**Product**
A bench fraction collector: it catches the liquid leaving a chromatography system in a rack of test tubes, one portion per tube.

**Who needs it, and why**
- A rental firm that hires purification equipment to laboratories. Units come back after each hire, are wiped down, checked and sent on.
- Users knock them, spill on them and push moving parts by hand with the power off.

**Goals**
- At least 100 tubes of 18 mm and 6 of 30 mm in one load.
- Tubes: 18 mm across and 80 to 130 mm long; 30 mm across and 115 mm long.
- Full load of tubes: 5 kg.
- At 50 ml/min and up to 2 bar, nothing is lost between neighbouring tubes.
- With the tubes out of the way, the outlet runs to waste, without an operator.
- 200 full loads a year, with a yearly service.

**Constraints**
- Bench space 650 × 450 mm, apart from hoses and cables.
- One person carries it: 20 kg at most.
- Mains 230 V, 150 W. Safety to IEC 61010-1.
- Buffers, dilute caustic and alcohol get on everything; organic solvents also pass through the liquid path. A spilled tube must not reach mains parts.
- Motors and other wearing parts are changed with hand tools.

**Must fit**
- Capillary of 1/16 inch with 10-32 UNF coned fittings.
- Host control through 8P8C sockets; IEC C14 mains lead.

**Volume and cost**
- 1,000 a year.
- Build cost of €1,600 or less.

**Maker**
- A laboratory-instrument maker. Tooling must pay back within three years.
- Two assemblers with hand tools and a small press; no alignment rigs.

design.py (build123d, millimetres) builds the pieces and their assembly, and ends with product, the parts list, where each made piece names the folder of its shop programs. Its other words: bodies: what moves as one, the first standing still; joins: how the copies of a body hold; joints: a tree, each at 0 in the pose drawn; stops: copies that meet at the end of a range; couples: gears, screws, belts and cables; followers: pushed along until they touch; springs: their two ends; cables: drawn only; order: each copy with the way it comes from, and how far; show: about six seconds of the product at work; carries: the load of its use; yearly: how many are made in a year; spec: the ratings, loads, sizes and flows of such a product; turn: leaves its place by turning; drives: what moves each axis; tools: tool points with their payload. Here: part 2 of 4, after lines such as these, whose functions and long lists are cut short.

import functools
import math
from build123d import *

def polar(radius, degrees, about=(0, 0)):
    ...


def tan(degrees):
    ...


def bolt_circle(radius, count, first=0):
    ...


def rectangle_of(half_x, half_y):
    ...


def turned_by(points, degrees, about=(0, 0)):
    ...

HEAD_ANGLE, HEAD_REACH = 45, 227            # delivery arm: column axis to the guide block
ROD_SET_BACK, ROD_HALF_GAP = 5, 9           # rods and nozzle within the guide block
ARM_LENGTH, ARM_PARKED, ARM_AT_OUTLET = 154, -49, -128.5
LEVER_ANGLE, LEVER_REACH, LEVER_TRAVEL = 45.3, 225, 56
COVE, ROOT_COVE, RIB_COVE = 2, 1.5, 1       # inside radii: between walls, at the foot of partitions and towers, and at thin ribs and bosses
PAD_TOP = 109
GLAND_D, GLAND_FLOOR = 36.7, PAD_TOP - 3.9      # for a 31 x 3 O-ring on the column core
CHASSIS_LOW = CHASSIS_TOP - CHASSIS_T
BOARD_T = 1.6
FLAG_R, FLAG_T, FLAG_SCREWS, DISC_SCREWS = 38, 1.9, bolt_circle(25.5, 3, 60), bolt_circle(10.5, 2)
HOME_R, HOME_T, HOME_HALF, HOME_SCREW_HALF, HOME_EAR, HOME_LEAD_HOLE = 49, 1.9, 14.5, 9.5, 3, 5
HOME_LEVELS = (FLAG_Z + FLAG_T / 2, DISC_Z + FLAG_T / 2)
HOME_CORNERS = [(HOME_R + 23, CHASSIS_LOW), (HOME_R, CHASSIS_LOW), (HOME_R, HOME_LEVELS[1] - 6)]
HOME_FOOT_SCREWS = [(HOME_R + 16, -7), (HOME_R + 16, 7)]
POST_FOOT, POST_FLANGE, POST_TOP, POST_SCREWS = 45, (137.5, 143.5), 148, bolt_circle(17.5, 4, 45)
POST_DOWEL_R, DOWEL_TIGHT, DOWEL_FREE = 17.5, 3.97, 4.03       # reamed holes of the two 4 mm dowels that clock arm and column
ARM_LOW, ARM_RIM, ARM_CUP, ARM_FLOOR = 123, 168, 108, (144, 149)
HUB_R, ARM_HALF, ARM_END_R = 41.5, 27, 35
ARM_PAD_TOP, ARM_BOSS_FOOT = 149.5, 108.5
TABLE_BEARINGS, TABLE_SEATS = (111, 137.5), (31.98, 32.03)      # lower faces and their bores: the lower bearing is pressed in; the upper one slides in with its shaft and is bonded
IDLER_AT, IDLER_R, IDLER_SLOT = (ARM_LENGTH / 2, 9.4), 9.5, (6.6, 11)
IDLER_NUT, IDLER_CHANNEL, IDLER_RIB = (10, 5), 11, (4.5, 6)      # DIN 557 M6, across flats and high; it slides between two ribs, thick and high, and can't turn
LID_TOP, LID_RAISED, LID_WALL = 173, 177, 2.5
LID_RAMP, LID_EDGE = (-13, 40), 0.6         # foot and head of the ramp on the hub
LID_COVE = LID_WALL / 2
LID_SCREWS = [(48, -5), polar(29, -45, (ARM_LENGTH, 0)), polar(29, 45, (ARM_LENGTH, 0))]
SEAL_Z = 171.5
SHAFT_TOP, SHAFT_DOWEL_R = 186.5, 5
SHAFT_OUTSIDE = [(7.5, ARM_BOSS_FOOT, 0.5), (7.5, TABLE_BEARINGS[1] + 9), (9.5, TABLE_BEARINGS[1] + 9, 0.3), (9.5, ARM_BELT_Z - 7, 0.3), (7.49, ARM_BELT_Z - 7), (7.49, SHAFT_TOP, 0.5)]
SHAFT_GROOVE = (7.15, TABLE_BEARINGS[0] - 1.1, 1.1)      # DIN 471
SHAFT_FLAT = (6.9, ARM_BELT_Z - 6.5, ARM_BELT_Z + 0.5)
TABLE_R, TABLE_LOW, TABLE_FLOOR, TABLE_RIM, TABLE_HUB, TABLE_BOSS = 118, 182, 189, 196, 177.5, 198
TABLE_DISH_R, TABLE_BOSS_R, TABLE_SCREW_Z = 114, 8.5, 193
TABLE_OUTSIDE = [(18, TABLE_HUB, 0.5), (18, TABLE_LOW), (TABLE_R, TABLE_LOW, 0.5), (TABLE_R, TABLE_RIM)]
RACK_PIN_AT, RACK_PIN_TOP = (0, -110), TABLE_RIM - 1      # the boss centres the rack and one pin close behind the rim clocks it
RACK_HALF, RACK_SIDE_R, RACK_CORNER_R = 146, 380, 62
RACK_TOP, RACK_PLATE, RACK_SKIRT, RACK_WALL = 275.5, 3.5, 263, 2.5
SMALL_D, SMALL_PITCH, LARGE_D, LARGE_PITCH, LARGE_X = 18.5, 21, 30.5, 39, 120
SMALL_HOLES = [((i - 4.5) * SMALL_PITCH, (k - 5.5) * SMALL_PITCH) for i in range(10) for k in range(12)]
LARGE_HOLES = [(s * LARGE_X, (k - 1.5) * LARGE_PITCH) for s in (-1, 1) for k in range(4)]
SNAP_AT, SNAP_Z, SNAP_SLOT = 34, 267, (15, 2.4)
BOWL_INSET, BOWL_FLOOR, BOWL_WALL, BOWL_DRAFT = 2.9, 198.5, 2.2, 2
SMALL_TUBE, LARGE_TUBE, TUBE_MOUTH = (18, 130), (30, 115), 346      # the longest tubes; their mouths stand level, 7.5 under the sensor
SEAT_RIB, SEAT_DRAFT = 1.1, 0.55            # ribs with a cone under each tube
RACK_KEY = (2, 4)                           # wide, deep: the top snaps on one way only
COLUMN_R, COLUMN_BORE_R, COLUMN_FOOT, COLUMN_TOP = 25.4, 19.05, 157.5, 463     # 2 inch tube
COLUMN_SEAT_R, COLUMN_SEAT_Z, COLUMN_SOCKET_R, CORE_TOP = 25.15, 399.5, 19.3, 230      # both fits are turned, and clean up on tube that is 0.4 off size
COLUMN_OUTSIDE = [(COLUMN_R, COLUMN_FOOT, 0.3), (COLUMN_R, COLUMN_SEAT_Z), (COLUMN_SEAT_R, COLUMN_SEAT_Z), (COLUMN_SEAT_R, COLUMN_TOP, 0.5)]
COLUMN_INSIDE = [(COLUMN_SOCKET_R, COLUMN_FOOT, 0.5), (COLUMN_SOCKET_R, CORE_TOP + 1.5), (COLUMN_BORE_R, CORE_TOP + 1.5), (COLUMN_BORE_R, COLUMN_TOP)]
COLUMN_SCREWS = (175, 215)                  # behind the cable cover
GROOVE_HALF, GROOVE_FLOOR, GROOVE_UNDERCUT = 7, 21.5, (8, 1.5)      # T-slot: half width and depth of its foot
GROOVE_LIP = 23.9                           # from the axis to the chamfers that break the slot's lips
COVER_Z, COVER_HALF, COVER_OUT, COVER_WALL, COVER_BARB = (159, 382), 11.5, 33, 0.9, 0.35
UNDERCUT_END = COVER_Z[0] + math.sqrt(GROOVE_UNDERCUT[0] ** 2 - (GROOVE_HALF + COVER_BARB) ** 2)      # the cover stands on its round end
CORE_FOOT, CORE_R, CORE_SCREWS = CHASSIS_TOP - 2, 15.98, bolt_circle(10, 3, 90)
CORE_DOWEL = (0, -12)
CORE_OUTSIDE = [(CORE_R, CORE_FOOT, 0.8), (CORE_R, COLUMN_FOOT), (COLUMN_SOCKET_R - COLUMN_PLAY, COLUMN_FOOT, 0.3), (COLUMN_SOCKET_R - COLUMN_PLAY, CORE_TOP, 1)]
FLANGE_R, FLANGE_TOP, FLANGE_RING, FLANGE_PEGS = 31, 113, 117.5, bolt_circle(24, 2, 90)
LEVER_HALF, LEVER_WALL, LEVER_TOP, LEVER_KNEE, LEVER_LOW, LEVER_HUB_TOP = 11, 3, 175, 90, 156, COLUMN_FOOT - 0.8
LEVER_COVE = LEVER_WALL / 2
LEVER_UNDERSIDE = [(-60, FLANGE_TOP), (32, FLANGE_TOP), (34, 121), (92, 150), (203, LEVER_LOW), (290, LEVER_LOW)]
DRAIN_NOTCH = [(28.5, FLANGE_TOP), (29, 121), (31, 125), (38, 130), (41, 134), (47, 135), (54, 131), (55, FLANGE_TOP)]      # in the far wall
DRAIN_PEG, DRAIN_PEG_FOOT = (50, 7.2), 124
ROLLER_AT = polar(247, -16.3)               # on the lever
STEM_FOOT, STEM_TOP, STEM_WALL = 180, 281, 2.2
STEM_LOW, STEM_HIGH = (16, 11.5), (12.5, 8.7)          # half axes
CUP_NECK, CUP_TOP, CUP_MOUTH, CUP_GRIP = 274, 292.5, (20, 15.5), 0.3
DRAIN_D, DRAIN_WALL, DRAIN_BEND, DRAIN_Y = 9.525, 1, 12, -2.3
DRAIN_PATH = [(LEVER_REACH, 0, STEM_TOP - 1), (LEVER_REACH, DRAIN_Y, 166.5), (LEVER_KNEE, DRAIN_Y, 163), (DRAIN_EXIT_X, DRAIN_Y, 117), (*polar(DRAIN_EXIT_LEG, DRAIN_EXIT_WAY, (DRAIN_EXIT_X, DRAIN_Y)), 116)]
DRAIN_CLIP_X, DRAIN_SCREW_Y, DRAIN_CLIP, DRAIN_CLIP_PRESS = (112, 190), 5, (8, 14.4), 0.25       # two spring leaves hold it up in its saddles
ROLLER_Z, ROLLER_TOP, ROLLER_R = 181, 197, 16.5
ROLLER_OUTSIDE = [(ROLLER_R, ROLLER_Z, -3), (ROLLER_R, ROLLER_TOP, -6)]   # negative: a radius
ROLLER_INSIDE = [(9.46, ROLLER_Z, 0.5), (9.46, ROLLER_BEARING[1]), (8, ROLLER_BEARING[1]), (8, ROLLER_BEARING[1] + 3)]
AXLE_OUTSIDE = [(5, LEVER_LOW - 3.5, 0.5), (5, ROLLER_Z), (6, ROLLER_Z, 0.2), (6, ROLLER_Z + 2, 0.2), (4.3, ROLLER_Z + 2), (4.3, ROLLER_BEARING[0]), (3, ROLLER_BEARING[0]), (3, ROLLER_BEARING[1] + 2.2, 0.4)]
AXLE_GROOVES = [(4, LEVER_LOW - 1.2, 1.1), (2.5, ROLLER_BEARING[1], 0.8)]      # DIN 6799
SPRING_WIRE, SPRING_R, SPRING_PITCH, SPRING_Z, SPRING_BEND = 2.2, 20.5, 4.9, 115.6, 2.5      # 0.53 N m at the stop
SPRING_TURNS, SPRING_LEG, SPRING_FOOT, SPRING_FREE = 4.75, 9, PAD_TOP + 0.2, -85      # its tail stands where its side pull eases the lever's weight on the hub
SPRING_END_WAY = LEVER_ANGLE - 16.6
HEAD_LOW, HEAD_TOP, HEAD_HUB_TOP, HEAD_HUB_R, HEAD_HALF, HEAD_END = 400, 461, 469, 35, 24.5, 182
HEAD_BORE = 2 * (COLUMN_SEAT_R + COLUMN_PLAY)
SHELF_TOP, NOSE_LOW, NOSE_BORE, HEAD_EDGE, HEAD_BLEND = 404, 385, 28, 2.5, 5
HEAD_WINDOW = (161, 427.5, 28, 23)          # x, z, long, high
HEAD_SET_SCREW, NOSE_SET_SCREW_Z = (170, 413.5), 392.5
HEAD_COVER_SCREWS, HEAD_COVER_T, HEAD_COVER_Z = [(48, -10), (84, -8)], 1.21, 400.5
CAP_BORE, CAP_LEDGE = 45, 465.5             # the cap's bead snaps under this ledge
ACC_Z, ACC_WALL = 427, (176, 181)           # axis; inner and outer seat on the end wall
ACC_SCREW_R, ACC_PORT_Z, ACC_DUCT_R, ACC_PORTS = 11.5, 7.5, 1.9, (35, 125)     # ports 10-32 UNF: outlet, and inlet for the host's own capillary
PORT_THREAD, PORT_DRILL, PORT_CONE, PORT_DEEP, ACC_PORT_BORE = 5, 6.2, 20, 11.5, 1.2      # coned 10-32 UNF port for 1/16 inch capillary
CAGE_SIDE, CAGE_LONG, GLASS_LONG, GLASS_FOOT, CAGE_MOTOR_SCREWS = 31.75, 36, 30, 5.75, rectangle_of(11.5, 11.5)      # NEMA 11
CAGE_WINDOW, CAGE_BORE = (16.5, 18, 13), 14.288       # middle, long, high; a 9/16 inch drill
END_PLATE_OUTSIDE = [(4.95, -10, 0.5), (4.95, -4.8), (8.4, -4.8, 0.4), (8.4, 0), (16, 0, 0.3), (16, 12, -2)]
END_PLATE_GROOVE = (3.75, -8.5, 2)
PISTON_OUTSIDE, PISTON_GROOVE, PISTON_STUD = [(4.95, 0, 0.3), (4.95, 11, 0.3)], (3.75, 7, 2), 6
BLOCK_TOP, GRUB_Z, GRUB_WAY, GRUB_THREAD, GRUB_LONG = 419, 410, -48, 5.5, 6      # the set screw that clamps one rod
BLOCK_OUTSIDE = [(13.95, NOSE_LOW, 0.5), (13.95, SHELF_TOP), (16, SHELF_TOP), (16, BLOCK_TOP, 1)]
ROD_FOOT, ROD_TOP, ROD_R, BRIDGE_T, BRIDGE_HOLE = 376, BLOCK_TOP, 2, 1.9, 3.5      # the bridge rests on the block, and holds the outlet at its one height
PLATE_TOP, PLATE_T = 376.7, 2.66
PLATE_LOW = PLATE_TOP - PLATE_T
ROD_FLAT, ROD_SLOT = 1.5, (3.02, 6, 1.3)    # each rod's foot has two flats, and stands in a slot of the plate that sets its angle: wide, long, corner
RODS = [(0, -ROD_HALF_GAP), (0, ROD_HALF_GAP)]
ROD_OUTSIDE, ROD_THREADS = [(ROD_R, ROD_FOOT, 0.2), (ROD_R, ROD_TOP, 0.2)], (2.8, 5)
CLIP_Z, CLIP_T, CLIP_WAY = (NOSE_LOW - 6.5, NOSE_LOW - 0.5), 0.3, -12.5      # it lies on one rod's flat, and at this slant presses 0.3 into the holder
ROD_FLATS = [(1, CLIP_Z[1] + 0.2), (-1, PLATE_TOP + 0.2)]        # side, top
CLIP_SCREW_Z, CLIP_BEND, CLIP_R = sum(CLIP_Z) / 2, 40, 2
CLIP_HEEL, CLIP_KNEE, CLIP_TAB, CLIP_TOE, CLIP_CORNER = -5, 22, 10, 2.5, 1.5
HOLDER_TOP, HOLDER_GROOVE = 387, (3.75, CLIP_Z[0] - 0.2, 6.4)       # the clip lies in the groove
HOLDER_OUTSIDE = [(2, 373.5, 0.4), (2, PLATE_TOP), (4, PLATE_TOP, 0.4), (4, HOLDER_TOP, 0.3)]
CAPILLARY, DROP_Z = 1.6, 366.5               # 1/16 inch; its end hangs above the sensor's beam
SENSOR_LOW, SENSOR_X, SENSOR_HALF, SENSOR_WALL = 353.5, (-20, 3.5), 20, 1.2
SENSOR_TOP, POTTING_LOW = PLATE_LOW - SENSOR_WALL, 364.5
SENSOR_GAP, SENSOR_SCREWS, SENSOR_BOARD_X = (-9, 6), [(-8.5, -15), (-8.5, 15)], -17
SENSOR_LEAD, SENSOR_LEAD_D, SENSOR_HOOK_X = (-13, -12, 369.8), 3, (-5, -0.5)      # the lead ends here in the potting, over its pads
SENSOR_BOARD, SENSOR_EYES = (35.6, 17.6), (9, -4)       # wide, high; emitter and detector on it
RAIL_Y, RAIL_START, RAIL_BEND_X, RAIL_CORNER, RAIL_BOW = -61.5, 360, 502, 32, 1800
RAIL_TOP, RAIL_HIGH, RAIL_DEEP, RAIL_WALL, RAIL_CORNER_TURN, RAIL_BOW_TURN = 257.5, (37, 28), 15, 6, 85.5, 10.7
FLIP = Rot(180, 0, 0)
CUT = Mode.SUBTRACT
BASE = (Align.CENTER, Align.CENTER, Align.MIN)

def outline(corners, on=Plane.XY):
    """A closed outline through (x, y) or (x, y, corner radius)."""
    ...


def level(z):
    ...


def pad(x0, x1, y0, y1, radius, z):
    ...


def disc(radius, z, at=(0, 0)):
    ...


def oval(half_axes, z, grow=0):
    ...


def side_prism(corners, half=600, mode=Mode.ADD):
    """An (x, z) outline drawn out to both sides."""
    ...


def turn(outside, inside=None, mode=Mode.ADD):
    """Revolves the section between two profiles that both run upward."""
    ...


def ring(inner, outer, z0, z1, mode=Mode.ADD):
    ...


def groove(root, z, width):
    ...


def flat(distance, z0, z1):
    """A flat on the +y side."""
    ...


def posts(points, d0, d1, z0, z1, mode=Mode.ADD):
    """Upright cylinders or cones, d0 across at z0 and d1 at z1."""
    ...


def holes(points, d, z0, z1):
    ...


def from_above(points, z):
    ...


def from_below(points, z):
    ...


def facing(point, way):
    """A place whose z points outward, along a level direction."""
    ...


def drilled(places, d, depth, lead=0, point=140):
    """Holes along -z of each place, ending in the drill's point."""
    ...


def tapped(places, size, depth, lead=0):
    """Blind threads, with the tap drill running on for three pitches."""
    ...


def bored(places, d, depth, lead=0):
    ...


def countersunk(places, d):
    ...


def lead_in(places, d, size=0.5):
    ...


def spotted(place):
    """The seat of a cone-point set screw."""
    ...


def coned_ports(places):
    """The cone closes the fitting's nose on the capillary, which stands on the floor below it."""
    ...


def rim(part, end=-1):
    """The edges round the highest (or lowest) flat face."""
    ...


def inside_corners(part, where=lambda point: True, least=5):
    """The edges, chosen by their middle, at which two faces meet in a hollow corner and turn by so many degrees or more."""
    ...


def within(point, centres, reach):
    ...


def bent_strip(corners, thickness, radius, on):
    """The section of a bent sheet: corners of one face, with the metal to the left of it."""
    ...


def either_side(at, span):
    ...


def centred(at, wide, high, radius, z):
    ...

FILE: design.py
def make_home_disc():
    with BuildPart() as flag:
        with BuildSketch():
            Circle(FLAG_R)
            with Locations((FLAG_R, 0)):
                Rectangle(14, 3, mode=CUT)
            Circle(4.2, mode=CUT)
            with Locations(*DISC_SCREWS):
                Circle(1.7, mode=CUT)
        extrude(amount=FLAG_T)
    return flag.part


def home_switch_screws():
    return [facing((HOME_R + HOME_T, s * HOME_SCREW_HALF, z), 0) for z in HOME_LEVELS for s in (-1, 1)]


def home_lead_holes():
    """The leads leave through the bracket, half-way between the strands of the swing belt."""
    return [facing((HOME_R + HOME_T, 0, z), 0) for z in HOME_LEVELS]


def make_switch_bracket():
    with BuildPart() as bracket:
        extrude(bent_strip(HOME_CORNERS, HOME_T, HOME_T, Plane.XZ), HOME_HALF, both=True)
        holes(HOME_FOOT_SCREWS, 4.5, CHASSIS_LOW - HOME_T, CHASSIS_LOW)
        bored(home_switch_screws(), 4.2, HOME_T)
        bored(home_lead_holes(), HOME_LEAD_HOLE, HOME_T)
    return bracket.part


# ==== Swing arm and turntable

def arm_plan(inset, z):
    with BuildSketch() as plan:
        Circle(HUB_R - inset)
        with Locations((ARM_LENGTH / 2, 0)):
            Rectangle(ARM_LENGTH, 2 * (ARM_HALF - inset))
        with Locations((ARM_LENGTH, 0)):
            Circle(ARM_END_R - inset)
        fillet([v for v in plan.vertices() if abs(abs(v.Y) - ARM_HALF + inset) < 0.01], 4 + inset)
    return level(z) * plan.sketch.face()


@functools.cache
def swing_arm_casting():
    end = (ARM_LENGTH, 0)
    with BuildPart() as arm:
        extrude(arm_plan(0, ARM_LOW), ARM_RIM + 1 - ARM_LOW, taper=1)
        posts([end], 2 * ARM_END_R - 1, 2 * ARM_END_R, ARM_CUP, ARM_LOW)
        extrude(arm_plan(4.6, ARM_RIM + 1), ARM_RIM + 1 - ARM_FLOOR[1], dir=(0, 0, -1), taper=1.5, mode=CUT)
        posts([(0, 0)], 2 * HUB_R - 8, 2 * HUB_R - 9.5, ARM_LOW, ARM_FLOOR[0], CUT)
        extrude(pad(20, ARM_LENGTH - ARM_END_R, -ARM_HALF + 4, ARM_HALF - 4, 5, ARM_LOW), ARM_FLOOR[0] - ARM_LOW, taper=2, mode=CUT)
        posts([end], 2 * ARM_END_R - 8.5, 2 * ARM_END_R - 11, ARM_CUP, ARM_FLOOR[0], CUT)
        thick, high = IDLER_RIB
        for x, _ in either_side(IDLER_AT, IDLER_CHANNEL + thick):
            extrude(pad(x - thick / 2, x + thick / 2, IDLER_AT[1] - 9, ARM_HALF - 2, 1.5, ARM_FLOOR[0]), high, dir=(0, 0, -1), taper=2)
        posts([end], 39, 43.5, ARM_BOSS_FOOT - 1, ARM_FLOOR[0])
        posts([(0, 0)], 48, 49, POST_FLANGE[1] - 1, ARM_FLOOR[0])
        posts([(0, 0)], 48, 47, ARM_FLOOR[1], ARM_PAD_TOP + 1)
        posts([IDLER_AT], 19, 18, ARM_FLOOR[1], ARM_PAD_TOP + 1)
        posts([end], 39, 38, ARM_FLOOR[1], ARM_PAD_TOP + 1)
        posts(LID_SCREWS, 10, 8.6, ARM_FLOOR[1], ARM_RIM + 1)
        posts([end], 27.5, 24.5, ARM_BOSS_FOOT - 1, ARM_PAD_TOP + 1, CUT)
    return arm.part


def make_swing_arm():
    end = (ARM_LENGTH, 0)
    with BuildPart() as arm:
        add(swing_arm_casting())
        split(bisect_by=level(ARM_RIM), keep=Keep.BOTTOM)
        holes([(0, 0)], 50, ARM_PAD_TOP, ARM_PAD_TOP + 2)
        holes([IDLER_AT], 20, ARM_PAD_TOP, ARM_PAD_TOP + 2)
        holes([end], 40, ARM_PAD_TOP, ARM_PAD_TOP + 2)
        holes([(0, 0)], 51, POST_FLANGE[1] - 2, POST_FLANGE[1])
        holes([end], 44, ARM_CUP - 2, ARM_BOSS_FOOT)
        holes([(0, 0)], 26, 140, 152)
        holes(POST_SCREWS, 4.5, 140, 152)
        holes([(POST_DOWEL_R, 0)], DOWEL_FREE, 140, 152)
        holes([end], 29, ARM_CUP, 152)
        holes([end], TABLE_SEATS[0], ARM_CUP, TABLE_BEARINGS[0] + 9)
        holes([end], TABLE_SEATS[1], TABLE_BEARINGS[1], 152)
        lead_in([Pos(*end, ARM_BOSS_FOOT) * FLIP], TABLE_SEATS[0])
        lead_in([Pos(*end, ARM_PAD_TOP)], TABLE_SEATS[1])
        lead_in(from_below([(0, 0)], POST_FLANGE[1]), 26)
        extrude(centred(IDLER_AT, *IDLER_SLOT, IDLER_SLOT[0] / 2 - 0.01, 140), 12, mode=CUT)      # the idler slides here to tension the belt
        tapped(from_above(LID_SCREWS, ARM_RIM), 3, 8)
    return arm.part


@functools.cache
def lid_body(inset=0.0):
    edge, foot = (ARM_RIM - ARM_LOW) * tan(1), ARM_RIM - bool(inset)
    top, low = LID_TOP - inset, LID_TOP - inset - 3
    with BuildPart() as raised:
        extrude(pad(-30, ARM_LENGTH, -ARM_HALF + 2.2 + inset, ARM_HALF - 2.2 - inset, 0, low), LID_RAISED - inset - low, taper=3)
        posts([(ARM_LENGTH, 0)], 2 * (ARM_END_R - 2 - inset), 2 * (ARM_END_R - 2.4 - inset), low, LID_RAISED - inset)
        if inset:
            side_prism([(-40, top - 2), (LID_RAMP[1], LID_RAISED - inset), (LID_RAMP[1], 190), (-40, 190)], mode=CUT)
            fillet([e for e in raised.edges() if e.bounding_box().min.Z > low + 0.5 and (e @ 0.5).X > -1 and abs((e @ 0.5).Y) + abs((e @ 0.5).X - LID_RAMP[1]) > 15], LID_COVE)
    with BuildPart() as body:
        extrude(arm_plan(edge + inset, foot), top - foot, taper=1.5)
        fillet(rim(body), LID_COVE if inset else LID_EDGE)
        add(raised.part)
        if not inset:
            fillet(inside_corners(body.part), LID_EDGE)
            side_prism([(-45, top), (LID_RAMP[0], top), (LID_RAMP[1], LID_RAISED), (LID_RAMP[1], 190), (-45, 190)], mode=CUT)
    return body.part


def make_arm_lid():
    end = (ARM_LENGTH, 0)
    with BuildPart() as lid:
        add(lid_body())
        add(lid_body(LID_WALL), mode=CUT)
        posts(LID_SCREWS, 6.6, 7, ARM_RIM, LID_RAISED - 1)
        posts([end], 28, 28.4, SEAL_Z - 2, LID_RAISED - 1)
        fillet(inside_corners(lid.part, lambda p: within(p, [end], 15) or within(p, LID_SCREWS[:1], 4)), LID_COVE)
        posts(LID_SCREWS, 3.3, 3.6, ARM_RIM, LID_RAISED, CUT)
        posts([end], 23.88, 24, SEAL_Z, LID_RAISED, CUT)
        holes([end], 18, ARM_RIM, LID_RAISED)
    return lid.part


def make_table_shaft():
    with BuildPart() as shaft:
        turn(SHAFT_OUTSIDE)
        groove(*SHAFT_GROOVE)
        flat(*SHAFT_FLAT)
        tapped([Pos(0, 0, SHAFT_TOP)], 4, 11)
        drilled([Pos(SHAFT_DOWEL_R, 0, SHAFT_TOP)], 2.8, 6.5)
        bored([Pos(SHAFT_DOWEL_R, 0, SHAFT_TOP)], 2.97, 5.5)
    return shaft.part


def make_turntable():
    with BuildPart() as table:
        turn(TABLE_OUTSIDE)
        holes([(0, 0)], 2 * TABLE_DISH_R, TABLE_FLOOR, TABLE_RIM)
        turn([(TABLE_BOSS_R, TABLE_FLOOR), (TABLE_BOSS_R, TABLE_BOSS, 1)])
        turn([(8, TABLE_HUB), (7.5, TABLE_HUB + 0.5), (7.5, SHAFT_TOP)], mode=CUT)
        holes([(0, 0)], 4.5, TABLE_HUB, TABLE_BOSS)
        holes([(0, 0)], 9.5, TABLE_SCREW_Z, TABLE_BOSS)
        drilled(from_below([(SHAFT_DOWEL_R, 0)], SHAFT_TOP), 3.1, 4)
        holes([RACK_PIN_AT], 5.97, TABLE_LOW, TABLE_FLOOR)
    return table.part


# ==== Rack

def rack_plan(inset, z):
    half, side = RACK_HALF - inset, RACK_SIDE_R - inset
    back = side - half
    corner = (math.sqrt(2 * side ** 2 - back ** 2) - back) / 2
    with BuildSketch() as plan:
        with BuildLine():
            for way in range(0, 360, 90):
                ThreePointArc(*turned_by([(corner, -corner), (half, 0), (corner, corner)], way))
        make_face()
        fillet(plan.vertices(), RACK_CORNER_R - inset)
    return level(z) * plan.sketch.face()


def snap_slot(length):
    """Two slots in the skirt on the +x side, drawn outward."""
    with BuildPart() as slot:
        with BuildSketch(Plane.YZ.offset(RACK_HALF - 6)):
            with Locations((-SNAP_AT, SNAP_Z - 0.1 + SNAP_SLOT[1] / 2), (SNAP_AT, SNAP_Z - 0.1 + SNAP_SLOT[1] / 2)):
                SlotOverall(*SNAP_SLOT)
        extrude(amount=length)
    return slot.part


def tube_guides():
    """Where the blades stand that steady the tubes."""
    step = SMALL_PITCH / 2
    between_rows = {(x, y + s * step) for x, y in SMALL_HOLES for s in (-1, 1)}
    between_columns = {(x + s * step, y) for x, y in SMALL_HOLES for s in (-1, 1) if abs(x + s * step) < 100 or abs(y) > 80}
    beside_large = {(x, y + s * (LARGE_D / 2 + 1.4)) for x, y in LARGE_HOLES for s in (-1, 1)}
    places = [(p, 0) for p in sorted(between_rows | beside_large)] + [(p, 90) for p in sorted(between_columns)]
    return [Pos(x, y) * Rot(0, 0, way) for (x, y), way in places if math.hypot(x, y) < 152]


def rack_key(grow, z):
    return pad(-RACK_KEY[0] / 2 - grow, RACK_KEY[0] / 2 + grow, RACK_HALF - 9, RACK_HALF - 1.5, 0, z)

@functools.cache
def make_rack_top():
    under = RACK_TOP - RACK_PLATE
    with BuildPart() as blade:
        extrude(centred((0, 0), 6, 2.1, 0, under), 22, dir=(0, 0, -1), taper=1)
    with BuildPart() as top:
        extrude(rack_plan(0, RACK_SKIRT), RACK_TOP - RACK_SKIRT, taper=1.5)
        fillet(rim(top), 2)
        extrude(rack_plan(RACK_WALL - 0.1, RACK_SKIRT), under - RACK_SKIRT, taper=1.5, mode=CUT)
        with PolarLocations(0, 4):
            add(snap_slot(10), mode=CUT)
        posts(SMALL_HOLES, SMALL_D, SMALL_D + 0.4, under, RACK_TOP, CUT)
        posts(LARGE_HOLES, LARGE_D, LARGE_D + 0.4, under, RACK_TOP, CUT)
        with Locations(*tube_guides()):
            add(blade.part)
        extrude(rack_key(0, under), RACK_KEY[1], dir=(0, 0, -1), taper=1)
    return top.part


@functools.cache
def bowl_body(inset=0.0):
    floor, edge = BOWL_FLOOR + inset, BOWL_INSET + inset
    with BuildPart() as body:
        extrude(rack_plan(edge, SNAP_Z), SNAP_Z - 195, dir=(0, 0, -1), taper=BOWL_DRAFT)
        turn([(108, floor, -200), (200, floor + 26), (200, SNAP_Z)], mode=Mode.INTERSECT)
        fillet([e for e in body.edges() if math.hypot(*tuple(e @ 0.5)[:2]) > 135 and e.bounding_box().max.Z < 230], 19 - inset)
        extrude(rack_plan(edge, SNAP_Z), RACK_TOP - RACK_PLATE - SNAP_Z + bool(inset), taper=-2 if inset else 2)
    return body.part


def bowl_room():
    """Crossed ribs stand in it, with a 90 degree cone at each crossing that centres a round or a pointed tube."""
    ribs, cones = [], []
    for centres, (d, long) in ((SMALL_HOLES, SMALL_TUBE), (LARGE_HOLES[:4], LARGE_TUBE), (LARGE_HOLES[4:], LARGE_TUBE)):
        apex, wide, reach = TUBE_MOUTH - long - d / 2 * (math.sqrt(2) - 1), 0.42 * d, d / 2 + 1
        high = apex + wide - BOWL_FLOOR
        root, xs, ys = SEAT_RIB / 2 + high * tan(SEAT_DRAFT), sorted({x for x, _ in centres}), sorted({y for _, y in centres})
        plans = [(x - root, x + root, ys[0] - reach, ys[-1] + reach) for x in xs] + [(xs[0] - reach, xs[-1] + reach, y - root, y + root) for y in ys]
        ribs += [extrude(pad(*plan, 0, BOWL_FLOOR), high, taper=SEAT_DRAFT) for plan in plans]
        cones += [Pos(*at, apex + 0.15 * d) * Cone(0.15 * d, wide + 0.2, wide + 0.2 - 0.15 * d, align=BASE) for at in centres]
    with BuildPart() as room:
        add(bowl_body(BOWL_WALL))
        add(ribs, mode=CUT)
        add(cones)
    return room.part


def make_rack_bowl():
    with BuildPart() as barb:
        face = RACK_SIDE_R - BOWL_INSET
        side_prism([(face - 1, SNAP_Z), (face + 1.05, SNAP_Z), (face + 1, SNAP_Z + 0.5), (face - 0.2, SNAP_Z + 2.1), (face - 1, SNAP_Z + 2.1)], 5.5)
    spread, room = math.degrees(math.asin(SNAP_AT / face)), bowl_room()
    with BuildPart() as bowl:
        add(bowl_body())
        extrude(rack_key(0.3, RACK_TOP - RACK_PLATE - RACK_KEY[1] - 0.3), 6, taper=-2, mode=CUT)
        with Locations(*[Rot(0, 0, way) * Pos(RACK_HALF - RACK_SIDE_R, 0) * Rot(0, 0, s * spread) for way in range(0, 360, 90) for s in (-1, 1)]):
            add(barb.part)
        # Out of register the foot ring stands on the table's pin, and the rack is turned until its one notch drops over it
        r, knee = -RACK_PIN_AT[1], RACK_PIN_TOP - 2
        turn([(r + 0.9, TABLE_FLOOR), (r + 1.1, BOWL_FLOOR + 3.3)], [(r - 0.9, TABLE_FLOOR), (r - 1.1, BOWL_FLOOR + 3.3)])
        notch = [(8.7, TABLE_FLOOR), (3.15, knee), (3.1, RACK_PIN_TOP + 1)]
        extrude(outline(notch + [(-x, z) for x, z in notch[::-1]], Plane.XZ.offset(r)), 3, both=True, mode=CUT)
        r = TABLE_BOSS_R + 0.15       # the flared socket for the table's boss
        turn([(r + 3.5, TABLE_FLOOR), (r + 3.6, TABLE_FLOOR + 1), (r + 3.7, BOWL_FLOOR + 1)], [(r + 2.5, TABLE_FLOOR), (r + 0.1, TABLE_FLOOR + 3), (r, BOWL_FLOOR + 1)])
        add(room, mode=CUT)
    return bowl.part


# ==== Column and funnel lever

def column_screws(radius):
    return [facing((-radius, 0, z), 180) for z in COLUMN_SCREWS]


def make_column_core():
    with BuildPart() as core:
        turn(CORE_OUTSIDE)
        tapped(from_below(CORE_SCREWS, CORE_FOOT), 6, 11)
        tapped(column_screws(CORE_OUTSIDE[-1][0]), 5, 12)
        drilled(from_below([CORE_DOWEL], CORE_FOOT), 3.8, 7)
        bored(from_below([CORE_DOWEL], CORE_FOOT), DOWEL_FREE, 6.5)
    return core.part


COLUMN_SPOT = facing((*polar(COLUMN_SEAT_R, HEAD_ANGLE + HEAD_SET_SCREW[0]), HEAD_SET_SCREW[1]), HEAD_ANGLE + HEAD_SET_SCREW[0])


def make_column():
    with BuildPart() as column:
        turn(COLUMN_OUTSIDE, COLUMN_INSIDE)
        extrude(pad(-COLUMN_R, -GROOVE_FLOOR, -GROOVE_HALF, GROOVE_HALF, 0, COLUMN_FOOT), COLUMN_TOP - COLUMN_FOOT, mode=CUT)
        lips = [(-GROOVE_LIP - k, side * (GROOVE_HALF + k)) for side, k in ((-1, -1), (1, -1), (1, 2), (-1, 2))]
        extrude(outline(lips, level(COLUMN_FOOT)), COLUMN_TOP - COLUMN_FOOT, mode=CUT)
        with BuildSketch(Plane.YZ.offset(-GROOVE_FLOOR)):
            SlotCenterPoint((0, COLUMN_TOP), (0, UNDERCUT_END), 2 * GROOVE_UNDERCUT[0])
        extrude(amount=-GROOVE_UNDERCUT[1], mode=CUT)
        bored(column_screws(GROOVE_FLOOR), 5.2, 5)
        spotted(COLUMN_SPOT)
    return column.part


def cover_outline():
    """The cable cover's section; its feet snap into the column's T-slot, and are ramped both ways, so that it peels off again."""
    ledge, floor, leg = -GROOVE_FLOOR - GROOVE_UNDERCUT[1], -GROOVE_FLOOR, GROOVE_HALF
    half = [(-COVER_OUT, 6.5), (-COVER_OUT + 2.4, COVER_HALF), (-COVER_OUT + 3.4, COVER_HALF - 0.5), (-COVER_OUT + 1.6, leg), (ledge, leg), (ledge + COVER_BARB, leg + COVER_BARB), (ledge + 0.5, leg + COVER_BARB),
            (floor, leg - 0.3), (floor, leg - COVER_WALL), (-COVER_OUT + COVER_WALL, leg - COVER_WALL)]
    return half + [(x, -y) for x, y in half[::-1]]


def make_cable_cover():
    with BuildPart() as cover:
        extrude(outline(cover_outline(), level(COVER_Z[0])), COVER_Z[1] - COVER_Z[0])
    return cover.part


SPRING_START_WAY = SPRING_END_WAY - 360 * SPRING_TURNS
SPRING_ANCHOR = polar(-SPRING_BEND, SPRING_START_WAY + 90, polar(SPRING_R, SPRING_START_WAY))
SPRING_TOP = SPRING_Z + SPRING_TURNS * SPRING_PITCH
SPRING_TIP = turned_by([(SPRING_R + SPRING_BEND + SPRING_LEG, SPRING_BEND)], SPRING_END_WAY)[0]


def make_column_flange():
    """The ends of its ring stop the funnel lever."""
    with BuildPart() as flange:
        turn([(FLANGE_R, PAD_TOP), (FLANGE_R - 0.3, FLANGE_RING, -1.5)], [(16.2, PAD_TOP), (16.3, FLANGE_TOP), (26.3, FLANGE_TOP), (26.6, FLANGE_RING)])
        side = [(20, LEVER_HALF + 2.5), (25.5, LEVER_HALF), (60, LEVER_HALF)]
        first = turned_by([(x, -y) for x, y in side], LEVER_ANGLE)
        last = turned_by(side[::-1], LEVER_ANGLE + LEVER_TRAVEL)
        extrude(outline(first + last, level(FLANGE_TOP)), 6, taper=-1, mode=CUT)
        extrude(pad(-FLANGE_R - 1, -25, -1.5, 1.5, 0, FLANGE_TOP), 6, taper=-2, mode=CUT)      # drain
        posts(FLANGE_PEGS, 3.8, 3.9, GLAND_FLOOR + 0.4, PAD_TOP)
        holes([SPRING_ANCHOR], SPRING_WIRE + 0.2, PAD_TOP, FLANGE_TOP)
    return flange.part


def make_return_spring():
    wire = SPRING_WIRE / 2
    with BuildPart() as spring:
        ring(SPRING_R - wire, SPRING_R + wire, SPRING_Z - wire, SPRING_TOP + wire)
        with BuildLine(Plane((*polar(SPRING_R, SPRING_START_WAY), 0), x_dir=(*polar(1, SPRING_START_WAY + 90), 0), z_dir=(*polar(1, SPRING_START_WAY), 0))) as tail:
            FilletPolyline((-SPRING_BEND, SPRING_FOOT), (-SPRING_BEND, SPRING_Z), (0.2, SPRING_Z), radius=SPRING_BEND)
        with BuildLine(Plane((0, 0, SPRING_TOP), x_dir=(*polar(1, SPRING_END_WAY), 0), z_dir=(0, 0, 1))) as leg:
            FilletPolyline((SPRING_R + SPRING_BEND + SPRING_LEG, SPRING_BEND), (SPRING_R, SPRING_BEND), (SPRING_R, -0.2), radius=SPRING_BEND)
        for path in (tail.wire(), leg.wire()):
            sweep(Plane(path @ 0, z_dir=path % 0) * disc(wire - 0.01, 0), path)
    return spring.part


def under_lever(lift=0.0):
    with BuildPart() as room:
        side_prism([(x, z + lift) for x, z in LEVER_UNDERSIDE] + [(290, 80), (-60, 80)], 150)
        extrude(outline([(x, z + lift) for x, z in DRAIN_NOTCH], Plane.XZ), 150, dir=(0, 1, 0))
    return room.part


@functools.cache
def lever_body(inset=0.0):
    """Beam, stem boss and branch of the funnel lever, or the room so far inside them. x lies along the lever."""
    top, low = LEVER_TOP - inset, FLANGE_TOP - 2
    with BuildPart() as beam:
        extrude(pad(19.5, LEVER_REACH, -LEVER_HALF + inset, LEVER_HALF - inset, 0, low), top - low, taper=0.6)
        side_prism([(10, 139 - inset * 1.1), (LEVER_KNEE + inset * 0.2, top, 30 - inset), (250, top), (250, 200), (10, 200)], mode=CUT)
        fillet([e for e in beam.edges() if abs(e.center().Y) > 7 and e.bounding_box().min.Z > 135 and e.bounding_box().size.X > 3], LEVER_COVE if inset else 2)
    run, way = math.dist(ROLLER_AT, (LEVER_REACH, 0)), math.degrees(math.atan2(ROLLER_AT[1], ROLLER_AT[0] - LEVER_REACH))
    with BuildPart() as branch:
        half, lean = 7 - inset, (top - LEVER_LOW + 1) * tan(1)
        extrude(outline([(-half, LEVER_LOW - 2), (half, LEVER_LOW - 2), (half - lean, top - 1, LEVER_COVE), (lean - half, top - 1, LEVER_COVE)], Plane.YZ), run, dir=(1, 0, 0))
    with BuildPart() as body:
        add(beam.part)
        with Locations(Pos(LEVER_REACH, 0) * Rot(0, 0, way)):
            add(turn([(19.3 - inset, LEVER_LOW - 2), (18.8 - inset, STEM_FOOT - inset, -LEVER_COVE if inset else -1)], mode=Mode.PRIVATE))
            add(branch.part)
    return body.part


STEM = Pos(LEVER_REACH, 0) * Rot(0, 0, -LEVER_ANGLE)


def stem_body(inset=0.0):
    """The oval stem, or the room so far inside it."""
    with BuildPart() as stem:
        loft([STEM * oval(STEM_LOW, STEM_FOOT - (LEVER_WALL + 1 if inset else 0), -inset), STEM * oval(STEM_HIGH, STEM_TOP, -inset)])
    return stem.part


def drain_height(x):
    """The axis of the drain tube where it runs under the beam."""
    (x0, _, z0), (x1, _, z1) = DRAIN_PATH[1:3]
    return z0 + (z1 - z0) * (x - x0) / (x1 - x0)


def drain_clip_seats():
    return [Pos(x, DRAIN_SCREW_Y, drain_height(x) - DRAIN_D / 2 + DRAIN_CLIP_PRESS) * FLIP for x in DRAIN_CLIP_X]


def drain_saddle(x):
    """A rib in which the drain tube lies, and beside it the boss for its clip."""
    z, roof, wall = drain_height(x), LEVER_TOP - LEVER_WALL + 0.5, LEVER_HALF - LEVER_WALL + 0.5
    foot = z - DRAIN_D / 2 + DRAIN_CLIP_PRESS
    with BuildPart() as saddle:
        extrude(pad(x - 0.9, x + 0.9, -wall, wall, 0, roof), roof - z - 2, dir=(0, 0, -1), taper=1)
        extrude(pad(x - 2.6, x + 2.6, DRAIN_Y + DRAIN_D / 2 + 0.1, wall, 1, roof), roof - foot, dir=(0, 0, -1), taper=0.6)
        bored([facing((x + 3, DRAIN_Y, z), 0)], DRAIN_D + 0.05, 6)
        posts([(x, DRAIN_SCREW_Y)], 1.8, 1.6, foot, foot + 10, CUT)
    return saddle.part


@functools.cache
def lever_moulding():
    """Hub, beam, stem and branch in one piece."""
    with BuildPart() as lever:
        add(lever_body())
        posts([(0, 0)], 51.4, 50.4, FLANGE_TOP, LEVER_HUB_TOP)
        fillet([e for e in lever.edges() if 25 < math.hypot(*tuple(e @ 0.5)[:2]) < 26 and (e @ 0.5).X > 10 and FLANGE_TOP + 1 < (e @ 0.5).Z < 150], 3)
        add(stem_body())
        fillet(min((e for e in lever.edges() if e.is_closed and abs(e.center().Z - STEM_FOOT) < 0.01), key=lambda e: e.length), 1.5)
        add([lever_body(LEVER_WALL), stem_body(STEM_WALL)], mode=CUT)
        turn([(22.9, FLANGE_TOP), (22.4, LEVER_HUB_TOP - LEVER_WALL, -LEVER_COVE)], mode=CUT)
        add(under_lever(), mode=CUT)
        add([drain_saddle(x) for x in DRAIN_CLIP_X])
        fillet(inside_corners(lever.part, lambda p: any(abs(p.X - x) < 4 for x in DRAIN_CLIP_X) and (p.Z > LEVER_TOP - LEVER_WALL - 1 or abs(p.Y) > LEVER_HALF - LEVER_WALL - 1)), 0.6)
        posts([DRAIN_PEG], 5.2, 5.8, DRAIN_PEG_FOOT, LEVER_HUB_TOP - 1.5)
        posts([(0, 0)], 36, 37, FLANGE_TOP, LEVER_HUB_TOP)
        fillet(inside_corners(lever.part, lambda p: within(p, [(0, 0)], 19)), LEVER_COVE)
        posts([(0, 0)], 31.4, 30.5, FLANGE_TOP, LEVER_HUB_TOP, CUT)
        posts([ROLLER_AT], 16.4, 15.8, LEVER_LOW, ROLLER_Z)
        fillet(inside_corners(lever.part, lambda p: within(p, [ROLLER_AT], 9)), RIB_COVE)
        posts([ROLLER_AT], 9.8, 9.3, LEVER_LOW, ROLLER_Z, CUT)
    return lever.part


def make_funnel_lever():
    with BuildPart() as lever:
        add(lever_moulding())
        holes([(0, 0)], 32.2, FLANGE_TOP, COLUMN_FOOT)       # runs on the column core
        holes([ROLLER_AT], 10.1, LEVER_LOW, ROLLER_Z)
    return lever.part


def make_drain_tube():
    legs = [(Vector(b) - Vector(a)).normalized() for a, b in zip(DRAIN_PATH, DRAIN_PATH[1:])]
    with BuildPart() as drain:
        with BuildLine() as path:
            at = Vector(DRAIN_PATH[0])
            for corner, before, after in zip(DRAIN_PATH[1:], legs, legs[1:]):
                set_back = DRAIN_BEND * tan(before.get_angle(after) / 2)
                start, at = Line(at, Vector(corner) - before * set_back) @ 1, Vector(corner) + after * set_back
                TangentArc(start, at, tangent=before)
            Line(at, DRAIN_PATH[-1])
        with BuildSketch(Plane(DRAIN_PATH[0], z_dir=legs[0])):
            Circle(DRAIN_D / 2)
            Circle(DRAIN_D / 2 - DRAIN_WALL, mode=CUT)
        sweep(path=path.wire())
    return drain.part


def make_drain_clip():
    """A flat leaf that reaches across the lever's channel, whose walls keep it from turning."""
    with BuildPart() as clip:
        extrude(centred((0, DRAIN_SCREW_Y), *DRAIN_CLIP, 1, 0), CLIP_T)
        holes([(0, 0)], 2.4, 0, CLIP_T)
    return clip.part


def cup_room(grow=0.0):
    throat = (DRAIN_D / 2 - DRAIN_WALL,) * 2
    return [oval(throat, DRAIN_PATH[0][2] + grow / 4, grow), oval(throat, STEM_TOP + 1, grow + 0.1), oval(STEM_HIGH, STEM_TOP + 3, grow - 2), oval(CUP_MOUTH, CUP_TOP, grow - 1.6)]


def make_funnel_cup():
    """Its skirt stretches over the stem, and the sleeve within that over the drain tube."""
    grow = (STEM_TOP - CUP_NECK) / (STEM_TOP - STEM_FOOT) * (STEM_LOW[1] - STEM_HIGH[1])
    with BuildPart() as cup:
        loft([oval(STEM_HIGH, CUP_NECK, 2.1), oval(STEM_HIGH, STEM_TOP + 2, 2.3), oval(CUP_MOUTH, CUP_TOP - 1.5), oval(CUP_MOUTH, CUP_TOP, 0.05)], ruled=True)
        loft([oval(STEM_HIGH, CUP_NECK, grow - CUP_GRIP), oval(STEM_HIGH, STEM_TOP, -CUP_GRIP)], mode=CUT)
        posts([(0, 0)], DRAIN_D + 2.6, DRAIN_D + 2.9, CUP_NECK, STEM_TOP)
        turn([(DRAIN_D / 2 + 0.3, CUP_NECK), (DRAIN_D / 2 - CUP_GRIP + 0.05, CUP_NECK + 1), (DRAIN_D / 2 - CUP_GRIP, DRAIN_PATH[0][2])], mode=CUT)
        loft(cup_room(), ruled=True, mode=CUT)
    return cup.part


def make_roller():
    """A cap that is pressed over its bearing, and sheds splashes past it."""
    with BuildPart() as roller:
        turn(ROLLER_OUTSIDE, ROLLER_INSIDE + [(0, ROLLER_INSIDE[-1][1]), (0, ROLLER_TOP)])
    return roller.part


def make_roller_axle():
    with BuildPart() as axle:
        turn(AXLE_OUTSIDE)
        for clip in AXLE_GROOVES:
            groove(*clip)
    return axle.part


# ==== Delivery arm; x lies along it

def head_room(grow=0.0):
    with BuildPart() as room:
        extrude(pad(HEAD_HUB_R - grow, ACC_WALL[0] + 2 + grow, -19.6 - grow, 19.6 + grow, 3, NOSE_LOW - 1), HEAD_TOP - 4 + grow - NOSE_LOW + 1, taper=1)
        extrude(pad(160, 207, -19.3 - grow, 19.3 + grow, 6, NOSE_LOW - 1), HEAD_LOW - NOSE_LOW + 1 + grow, taper=2)
    return room.part


def head_window(y0, y1):
    x, z, long, high = HEAD_WINDOW
    with BuildPart() as window:
        extrude(outline([(x + a, z + b, 4) for a, b in rectangle_of(long / 2, high / 2)], Plane.XZ.offset(-y0)), abs(y1 - y0), dir=(0, y1 - y0, 0), taper=-2)
    return window.part


@functools.cache
def delivery_arm_casting():
    with BuildPart() as nose:
        extrude(outline([(140, -23), (HEAD_REACH + 23, -23, 22.9), (HEAD_REACH + 23, 23, 22.9), (140, 23)], level(HEAD_LOW)), HEAD_LOW - NOSE_LOW, dir=(0, 0, -1), taper=2)
        side_prism([(130, HEAD_LOW), (147, HEAD_LOW), (195, NOSE_LOW), (195, 380), (130, 380)], mode=CUT)
    with BuildPart() as arm:
        tip, wall = HEAD_REACH + HEAD_HALF, [HEAD_END - (z - HEAD_LOW) * tan(1) for z in (SHELF_TOP, HEAD_TOP)]
        extrude(outline([(0, -HEAD_HALF), (tip, -HEAD_HALF, HEAD_HALF - 0.1), (tip, HEAD_HALF, HEAD_HALF - 0.1), (0, HEAD_HALF)], level(HEAD_LOW)), HEAD_TOP - HEAD_LOW + 1, taper=1)
        side_prism([(-1, HEAD_TOP), (wall[1], HEAD_TOP, 4), (wall[0], SHELF_TOP, 3), (tip + 1, SHELF_TOP), (tip + 1, HEAD_TOP + 2), (-1, HEAD_TOP + 2)], mode=CUT)
        fillet([e for e in arm.edges() if e.bounding_box().min.Z > HEAD_LOW + 1 and ((e @ 0.5).X > HEAD_REACH or (e @ 0.5).X > 1 and abs((e @ 0.5).Y) > 1)], HEAD_EDGE)
        turn([(HEAD_HUB_R, HEAD_LOW), (HEAD_HUB_R - 1.2, HEAD_HUB_TOP, -HEAD_EDGE)])
        fillet([e for e in arm.edges() if 10 < (e @ 0.5).X < HEAD_HUB_R and HEAD_LOW + 1 < (e @ 0.5).Z < HEAD_TOP + 0.5], HEAD_BLEND)
        add(nose.part)
        add(head_room(), mode=CUT)
        turn([(24.1, HEAD_LOW), (23, COLUMN_TOP - 1)], mode=CUT)
        posts(HEAD_COVER_SCREWS, 8, 10, HEAD_COVER_Z - 1, HEAD_TOP - 2)
        extrude(pad(ACC_WALL[0] - 0.5, ACC_WALL[0] + 3, -8.5, 8.5, 0, ACC_Z - 17), HEAD_TOP - ACC_Z + 15, taper=-1)       # seat of the accumulator
        posts([(HEAD_REACH, 0)], NOSE_BORE - 2, NOSE_BORE - 3, NOSE_LOW, SHELF_TOP, CUT)
        for side in (-1, 1):
            add(head_window(side * 17, side * 30), mode=CUT)
        x, z, long, high = HEAD_WINDOW
        fillet([e for e in arm.edges() if abs((e @ 0.5).Y) > HEAD_HALF - 1 and abs((e @ 0.5).X - x) < long / 2 + 1 and abs((e @ 0.5).Z - z) < high / 2 + 1], 1.2)
    return arm.part


def head_set_screws():
    way, z = HEAD_SET_SCREW
    return facing((*polar(HEAD_HUB_R, way), z), way), facing((HEAD_REACH + 23, 0, NOSE_SET_SCREW_Z), 0)


def end_wall_holes():
    return [(facing((ACC_WALL[1], y, ACC_Z), 0), d) for y, d in ((0, 17), (ACC_SCREW_R, 3.4), (-ACC_SCREW_R, 3.4))]


def make_delivery_arm():
    with BuildPart() as arm:
        add(delivery_arm_casting())
        holes([(0, 0)], HEAD_BORE, HEAD_LOW, COLUMN_TOP)
        holes([(0, 0)], CAP_BORE, COLUMN_TOP, HEAD_HUB_TOP)
        holes([(0, 0)], CAP_BORE + 2, COLUMN_TOP, CAP_LEDGE)
        holes([(HEAD_REACH, 0)], NOSE_BORE, NOSE_LOW, SHELF_TOP)
        holes(HEAD_COVER_SCREWS, 10, HEAD_COVER_Z - 2, HEAD_COVER_Z)
        tapped(from_below(HEAD_COVER_SCREWS, HEAD_COVER_Z), 3, 8)
        extrude(pad(ACC_WALL[0] - 3, ACC_WALL[0], -10, 10, 0, ACC_Z - 18), 35, mode=CUT)
        bored([facing((ACC_WALL[1], 0, ACC_Z), 0)], 33, 0, 2)
        for place, d in end_wall_holes():
            bored([place], d, 8)
        lead_in([Pos(0, 0, HEAD_LOW) * FLIP], HEAD_BORE)
        hub, nose = head_set_screws()
        bored([hub, nose], 5, 11)
    return arm.part


def make_column_cap():
    with BuildPart() as cap:
        r = CAP_BORE / 2
        turn([(r - 0.4, HEAD_HUB_TOP - 5.5), (r + 0.4, CAP_LEDGE - 0.5), (r + 0.4, CAP_LEDGE - 0.05), (r - 0.05, CAP_LEDGE - 0.05), (r - 0.05, HEAD_HUB_TOP), (27, HEAD_HUB_TOP), (26.9, HEAD_HUB_TOP + 2, -1.2)],
             [(21.2, HEAD_HUB_TOP - 5.5), (21, HEAD_HUB_TOP), (0, HEAD_HUB_TOP), (0, HEAD_HUB_TOP + 2)])
    return cap.part


HEAD_COVER_X, GUTTER_END, GUTTER_R, GROMMET_AT, COVER_TAIL_Y = (42, 174), 146, 1.3, (58, 2), (-17.5, 8)


def gutter_section():
    """Corners (y, z) of the under cover's lower face: flat, then down, out and up into a gutter for the sensor lead."""
    low = HEAD_COVER_Z - HEAD_COVER_T
    return [(COVER_TAIL_Y[0], low), (12, low), (12, low - 10), (26, low - 10), (26, low - 2)]


def make_under_cover():
    low = HEAD_COVER_Z - HEAD_COVER_T
    with BuildPart() as cover:
        extrude(bent_strip(gutter_section(), HEAD_COVER_T, GUTTER_R, Plane.YZ.offset(HEAD_COVER_X[0])), GUTTER_END - HEAD_COVER_X[0])
        extrude(pad(GUTTER_END, HEAD_COVER_X[1], *COVER_TAIL_Y, 0, low), HEAD_COVER_T)
        holes([GROMMET_AT], 8, low, HEAD_COVER_Z)
        holes(HEAD_COVER_SCREWS, 3.4, low, HEAD_COVER_Z)
    return cover.part


# ==== Accumulator; z lies along its axis and x points up

def accumulator_ports(radius):
    return [facing((*polar(radius, -way), ACC_PORT_Z), -way) for way in ACC_PORTS]


ACC_SCREWS = bolt_circle(ACC_SCREW_R, 2, 90)
ACC_DUCTS = [polar(ACC_DUCT_R, -way) for way in ACC_PORTS]


def make_end_plate():
    top = END_PLATE_OUTSIDE[-1][1]
    with BuildPart() as plate:
        turn(END_PLATE_OUTSIDE)
        groove(*END_PLATE_GROOVE)
        holes(ACC_SCREWS, 3.4, 0, top)
        holes(ACC_SCREWS, 6, top - 3.5, top)
        coned_ports(accumulator_ports(16))
        drilled(accumulator_ports(16), ACC_PORT_BORE, 16 - ACC_DUCT_R)
        drilled(from_below(ACC_DUCTS, -10), 2, ACC_PORT_Z + 10.2)
    return plate.part


def cage_window(y):
    middle, long, high = CAGE_WINDOW
    return outline([(a, middle + b, 4.5) for a, b in rectangle_of(high / 2, long / 2)], Plane.XZ.offset(-y))


def make_cylinder_cage():
    with BuildPart() as cage:
        Box(CAGE_SIDE, CAGE_SIDE, CAGE_LONG, align=BASE)
        holes([(0, 0)], CAGE_BORE, GLASS_FOOT, CAGE_LONG)
        holes([(0, 0)], 11, 0, CAGE_LONG)
        holes([(0, 0)], 22.1, 0, 2.2)
        extrude(cage_window(0), CAGE_SIDE, both=True, mode=CUT)
        holes(CAGE_MOTOR_SCREWS, 2.9, 0, CAGE_LONG)
        holes(CAGE_MOTOR_SCREWS, 5, 6.5, CAGE_LONG)
        tapped(from_above(ACC_SCREWS, CAGE_LONG), 3, 7.5)
    return cage.part


def make_piston():
    top = PISTON_OUTSIDE[-1][1]
    with BuildPart() as piston:
        turn(PISTON_OUTSIDE)
        groove(*PISTON_GROOVE)
        ring(ACC_DUCT_R - 0.6, ACC_DUCT_R + 0.6, top - 0.5, top, CUT)     # joins inlet and outlet when the piston is home
        tapped([FLIP], 3, PISTON_STUD + 1)
    return piston.part


# ==== Dispenser; the origin lies on the outlet

BLOCK_RODS = [(x - ROD_SET_BACK, y) for x, y in RODS]
BLOCK_SPOT = facing((*polar(BLOCK_OUTSIDE[0][0], HEAD_ANGLE), NOSE_SET_SCREW_Z), HEAD_ANGLE)
GRUB_SEAT = facing((*polar(ROD_R, GRUB_WAY, BLOCK_RODS[0]), GRUB_Z), GRUB_WAY)


def make_guide_block():
    with BuildPart() as block:
        turn(BLOCK_OUTSIDE)
        holes(BLOCK_RODS, 4.1, NOSE_LOW, BLOCK_TOP)
        holes(BLOCK_RODS, 5, NOSE_LOW, NOSE_LOW + 6)
        holes([(-ROD_SET_BACK, 0)], 4, NOSE_LOW, BLOCK_TOP)
        holes([(-ROD_SET_BACK, 0)], 11, NOSE_LOW, NOSE_LOW + 16)
        bored([GRUB_SEAT], 4, 3, GRUB_THREAD)
        bored([GRUB_SEAT * Pos(0, 0, GRUB_THREAD)], 6, 0, 6)
        spotted(BLOCK_SPOT)
    return block.part


def make_slide_rod():
    with BuildPart() as rod:
        turn(ROD_OUTSIDE)
        tapped([Pos(0, 0, ROD_FOOT) * FLIP], 2, ROD_THREADS[0])
        tapped([Pos(0, 0, ROD_TOP)], 2, ROD_THREADS[1])
        for side, top in ROD_FLATS:
            extrude(centred((side * (ROD_FLAT + 1), 0), 2, 2 * ROD_R, 0, ROD_FOOT), top - ROD_FOOT, mode=CUT)
        bored([clip_screw(0)], 2, 2 * ROD_R)
    return rod.part

def make_bridge():
    with BuildPart() as bridge:
        with BuildSketch(level(ROD_TOP)):
            SlotOverall(2 * ROD_HALF_GAP + 9, 7, rotation=90)
            with Locations(*RODS):
                Circle(1.1, mode=CUT)
            Circle(BRIDGE_HOLE / 2, mode=CUT)
        extrude(amount=BRIDGE_T)
    return bridge.part


def sensor_plate_plan():
    return pad(-13, 4.5, -SENSOR_HALF + 1.6, SENSOR_HALF - 1.6, 1.5, PLATE_LOW)


def rod_slots():
    return [Pos(*at) * Rot(0, 0, CLIP_WAY) * centred((0, 0), *ROD_SLOT, PLATE_TOP) for at in RODS]


def make_sensor_plate():
    with BuildPart() as plate:
        extrude(sensor_plate_plan(), PLATE_T)
        for slot in rod_slots():
            extrude(slot, ROD_FOOT - PLATE_TOP, mode=CUT)
        holes(SENSOR_SCREWS, 2.5, PLATE_LOW, PLATE_TOP)
        holes([(0, 0)], 4.1, PLATE_LOW, PLATE_TOP)
        holes(RODS, 2.2, PLATE_LOW, PLATE_TOP)
        countersunk(from_below(RODS, PLATE_LOW), 4.6)
    return plate.part


def clip_section():
    """Corners (x, y) of the leaf spring, about the one rod that it is screwed to. A finger on its tab frees the tubing holder."""
    return [polar(CLIP_TAB, 90 - CLIP_BEND, (ROD_FLAT, CLIP_KNEE)), (ROD_FLAT, CLIP_KNEE), (ROD_FLAT, CLIP_HEEL)]


def clip_screw(above=CLIP_T):
    return facing((ROD_FLAT + above, 0, CLIP_SCREW_Z), 0)


def make_holder_clip():
    with BuildPart() as clip:
        extrude(bent_strip(clip_section(), CLIP_T, CLIP_R, level(CLIP_Z[0])), CLIP_Z[1] - CLIP_Z[0])
        fillet([e for e in clip.edges() if e.length < 2 * CLIP_T and math.dist(tuple(e.center())[:2], clip_section()[0]) < CLIP_T], CLIP_CORNER)
        extrude(pad(ROD_FLAT, ROD_FLAT + CLIP_T, CLIP_HEEL, CLIP_HEEL + CLIP_TOE, 0, PLATE_TOP), CLIP_Z[0] - PLATE_TOP)      # stands on the plate, so that the leaf can't turn up
        bored([clip_screw()], 2.2, CLIP_T)
    return clip.part


def make_tubing_holder():
    with BuildPart() as holder:
        turn(HOLDER_OUTSIDE)
        groove(*HOLDER_GROOVE)
        coned_ports([Pos(0, 0, HOLDER_TOP)])
        holes([(0, 0)], CAPILLARY, HOLDER_OUTSIDE[0][1], HOLDER_TOP)
    return holder.part


def sensor_plan(inset, z):
    (rear, front), half, (back, gap), r = SENSOR_X, SENSOR_HALF - inset, SENSOR_GAP, 2.4 - inset
    side = [(rear + inset, half, r), (front - inset, half, r), (front - inset, gap + inset, r), (back - inset, gap + inset, 1 + inset)]
    return outline(side + [(x, -y, r) for x, y, r in side[::-1]], level(z))


def lead_notch(grow=0.0):
    top, low = SENSOR_TOP + 1, SENSOR_LEAD[2] - SENSOR_LEAD_D / 2 - 0.1 - grow
    return outline([(SENSOR_LEAD[0] + s * (half + grow), z) for s, half, z in ((-1, 2.1, top), (-1, 1.5, low), (1, 1.5, low), (1, 2.1, top))], Plane.XZ.offset(SENSOR_HALF - 1.5))


@functools.cache
def make_sensor_housing():
    deep = SENSOR_TOP - SENSOR_LOW
    with BuildPart() as housing:
        extrude(sensor_plan(0, SENSOR_TOP), deep, dir=(0, 0, -1), taper=1)
        fillet(rim(housing, 0), 1)
        extrude(sensor_plan(SENSOR_WALL, SENSOR_TOP), deep - SENSOR_WALL, dir=(0, 0, -1), taper=1, mode=CUT)
        posts(SENSOR_SCREWS, 5, 4.6, SENSOR_LOW + 0.5, SENSOR_TOP)
        for x, y in SENSOR_SCREWS:      # webs tie the bosses to the walls
            extrude(pad(x - 1.4, x + 1.4, *sorted((y, math.copysign(SENSOR_HALF - 0.7, y))), 0, SENSOR_LOW + 0.5), deep - 0.5, taper=0.6)
        fillet(inside_corners(housing.part), SENSOR_WALL / 2)
        posts(SENSOR_SCREWS, 1.65, 1.9, SENSOR_LOW + 6, SENSOR_TOP, CUT)
        for side in (-1, 1):       # ribs that hold the board
            for x0, x1 in ((SENSOR_X[0] + 0.7, SENSOR_BOARD_X - 0.2), (SENSOR_BOARD_X + BOARD_T + 0.2, SENSOR_BOARD_X + BOARD_T + 1.4)):
                extrude(pad(x0, x1, *sorted((side * 16.4, side * (SENSOR_HALF - 0.7))), 0, SENSOR_LOW + 0.5), 12, taper=0.7)
        fillet(inside_corners(housing.part, lambda p: p.X < SENSOR_BOARD_X + 4 and p.Z > SENSOR_LOW + 5), SENSOR_WALL / 3)
        extrude(lead_notch(), 3, mode=CUT)
    return housing.part


def hook_windows():
    """The room under the lid's two hooks, which reach over the sensor plate."""
    with BuildPart() as windows:
        for side in (-1, 1):
            extrude(pad(SENSOR_HOOK_X[0] - 0.5, SENSOR_HOOK_X[1] + 0.5, *sorted((side * (SENSOR_HALF - 4.5), side * (SENSOR_HALF - 1.2))), 0, SENSOR_TOP), PLATE_TOP + 0.1 - SENSOR_TOP, taper=1.5)
    return windows.part


def make_sensor_lid():
    with BuildPart() as lid:
        extrude(sensor_plan(0, SENSOR_TOP), SENSOR_WALL)
        for side in (-1, 1):
            extrude(pad(-16, 0.5, *sorted((side * (SENSOR_HALF - 1.4), side * (SENSOR_HALF - 0.1))), 0, SENSOR_TOP + 0.5), PLATE_TOP + 0.9 - SENSOR_TOP, taper=1)
            extrude(pad(*SENSOR_HOOK_X, *sorted((side * (SENSOR_HALF - 4), side * (SENSOR_HALF - 1))), 0, PLATE_TOP + 0.1), SENSOR_WALL, taper=1)
        add(hook_windows(), mode=CUT)
        holes(SENSOR_SCREWS, 2.5, SENSOR_TOP, SENSOR_TOP + SENSOR_WALL)
    return lid.part


def make_sensor_board():
    with BuildPart() as board:
        extrude(centred((0, 0), *SENSOR_BOARD, 0, 0), BOARD_T)
    return board.part


# ==== Guard

BRACKET_Y = RAIL_Y + RAIL_WALL
RAIL_BEND = (RAIL_BEND_X, RAIL_Y + RAIL_CORNER)
RAIL_FRONT_WAY = RAIL_CORNER_TURN - 90
RAIL_BOW_CENTRE = polar(RAIL_CORNER - RAIL_BOW, RAIL_FRONT_WAY, RAIL_BEND)


def rail_section(high, inset, at, way, past=0):
    """The rail's section at a point of its outer face, which looks along way."""
    slope, deep = tan(2.5), RAIL_DEEP + past
    top, low = RAIL_TOP - inset, RAIL_TOP - high + inset
    corners = [(-inset, low + 0.8, 2.5 - inset / 2), (-inset, top - 0.8, 2.5 - inset / 2), (-deep, top - 0.8 + (deep - inset) * slope * (1 if not inset else 1.2)), (-deep, low + 0.8 - (deep - inset) * slope * (1 if not inset else 1.2))]
    return outline(corners, Plane((*at, 0), x_dir=(*polar(1, way), 0), z_dir=(*polar(1, way - 90), 0)))
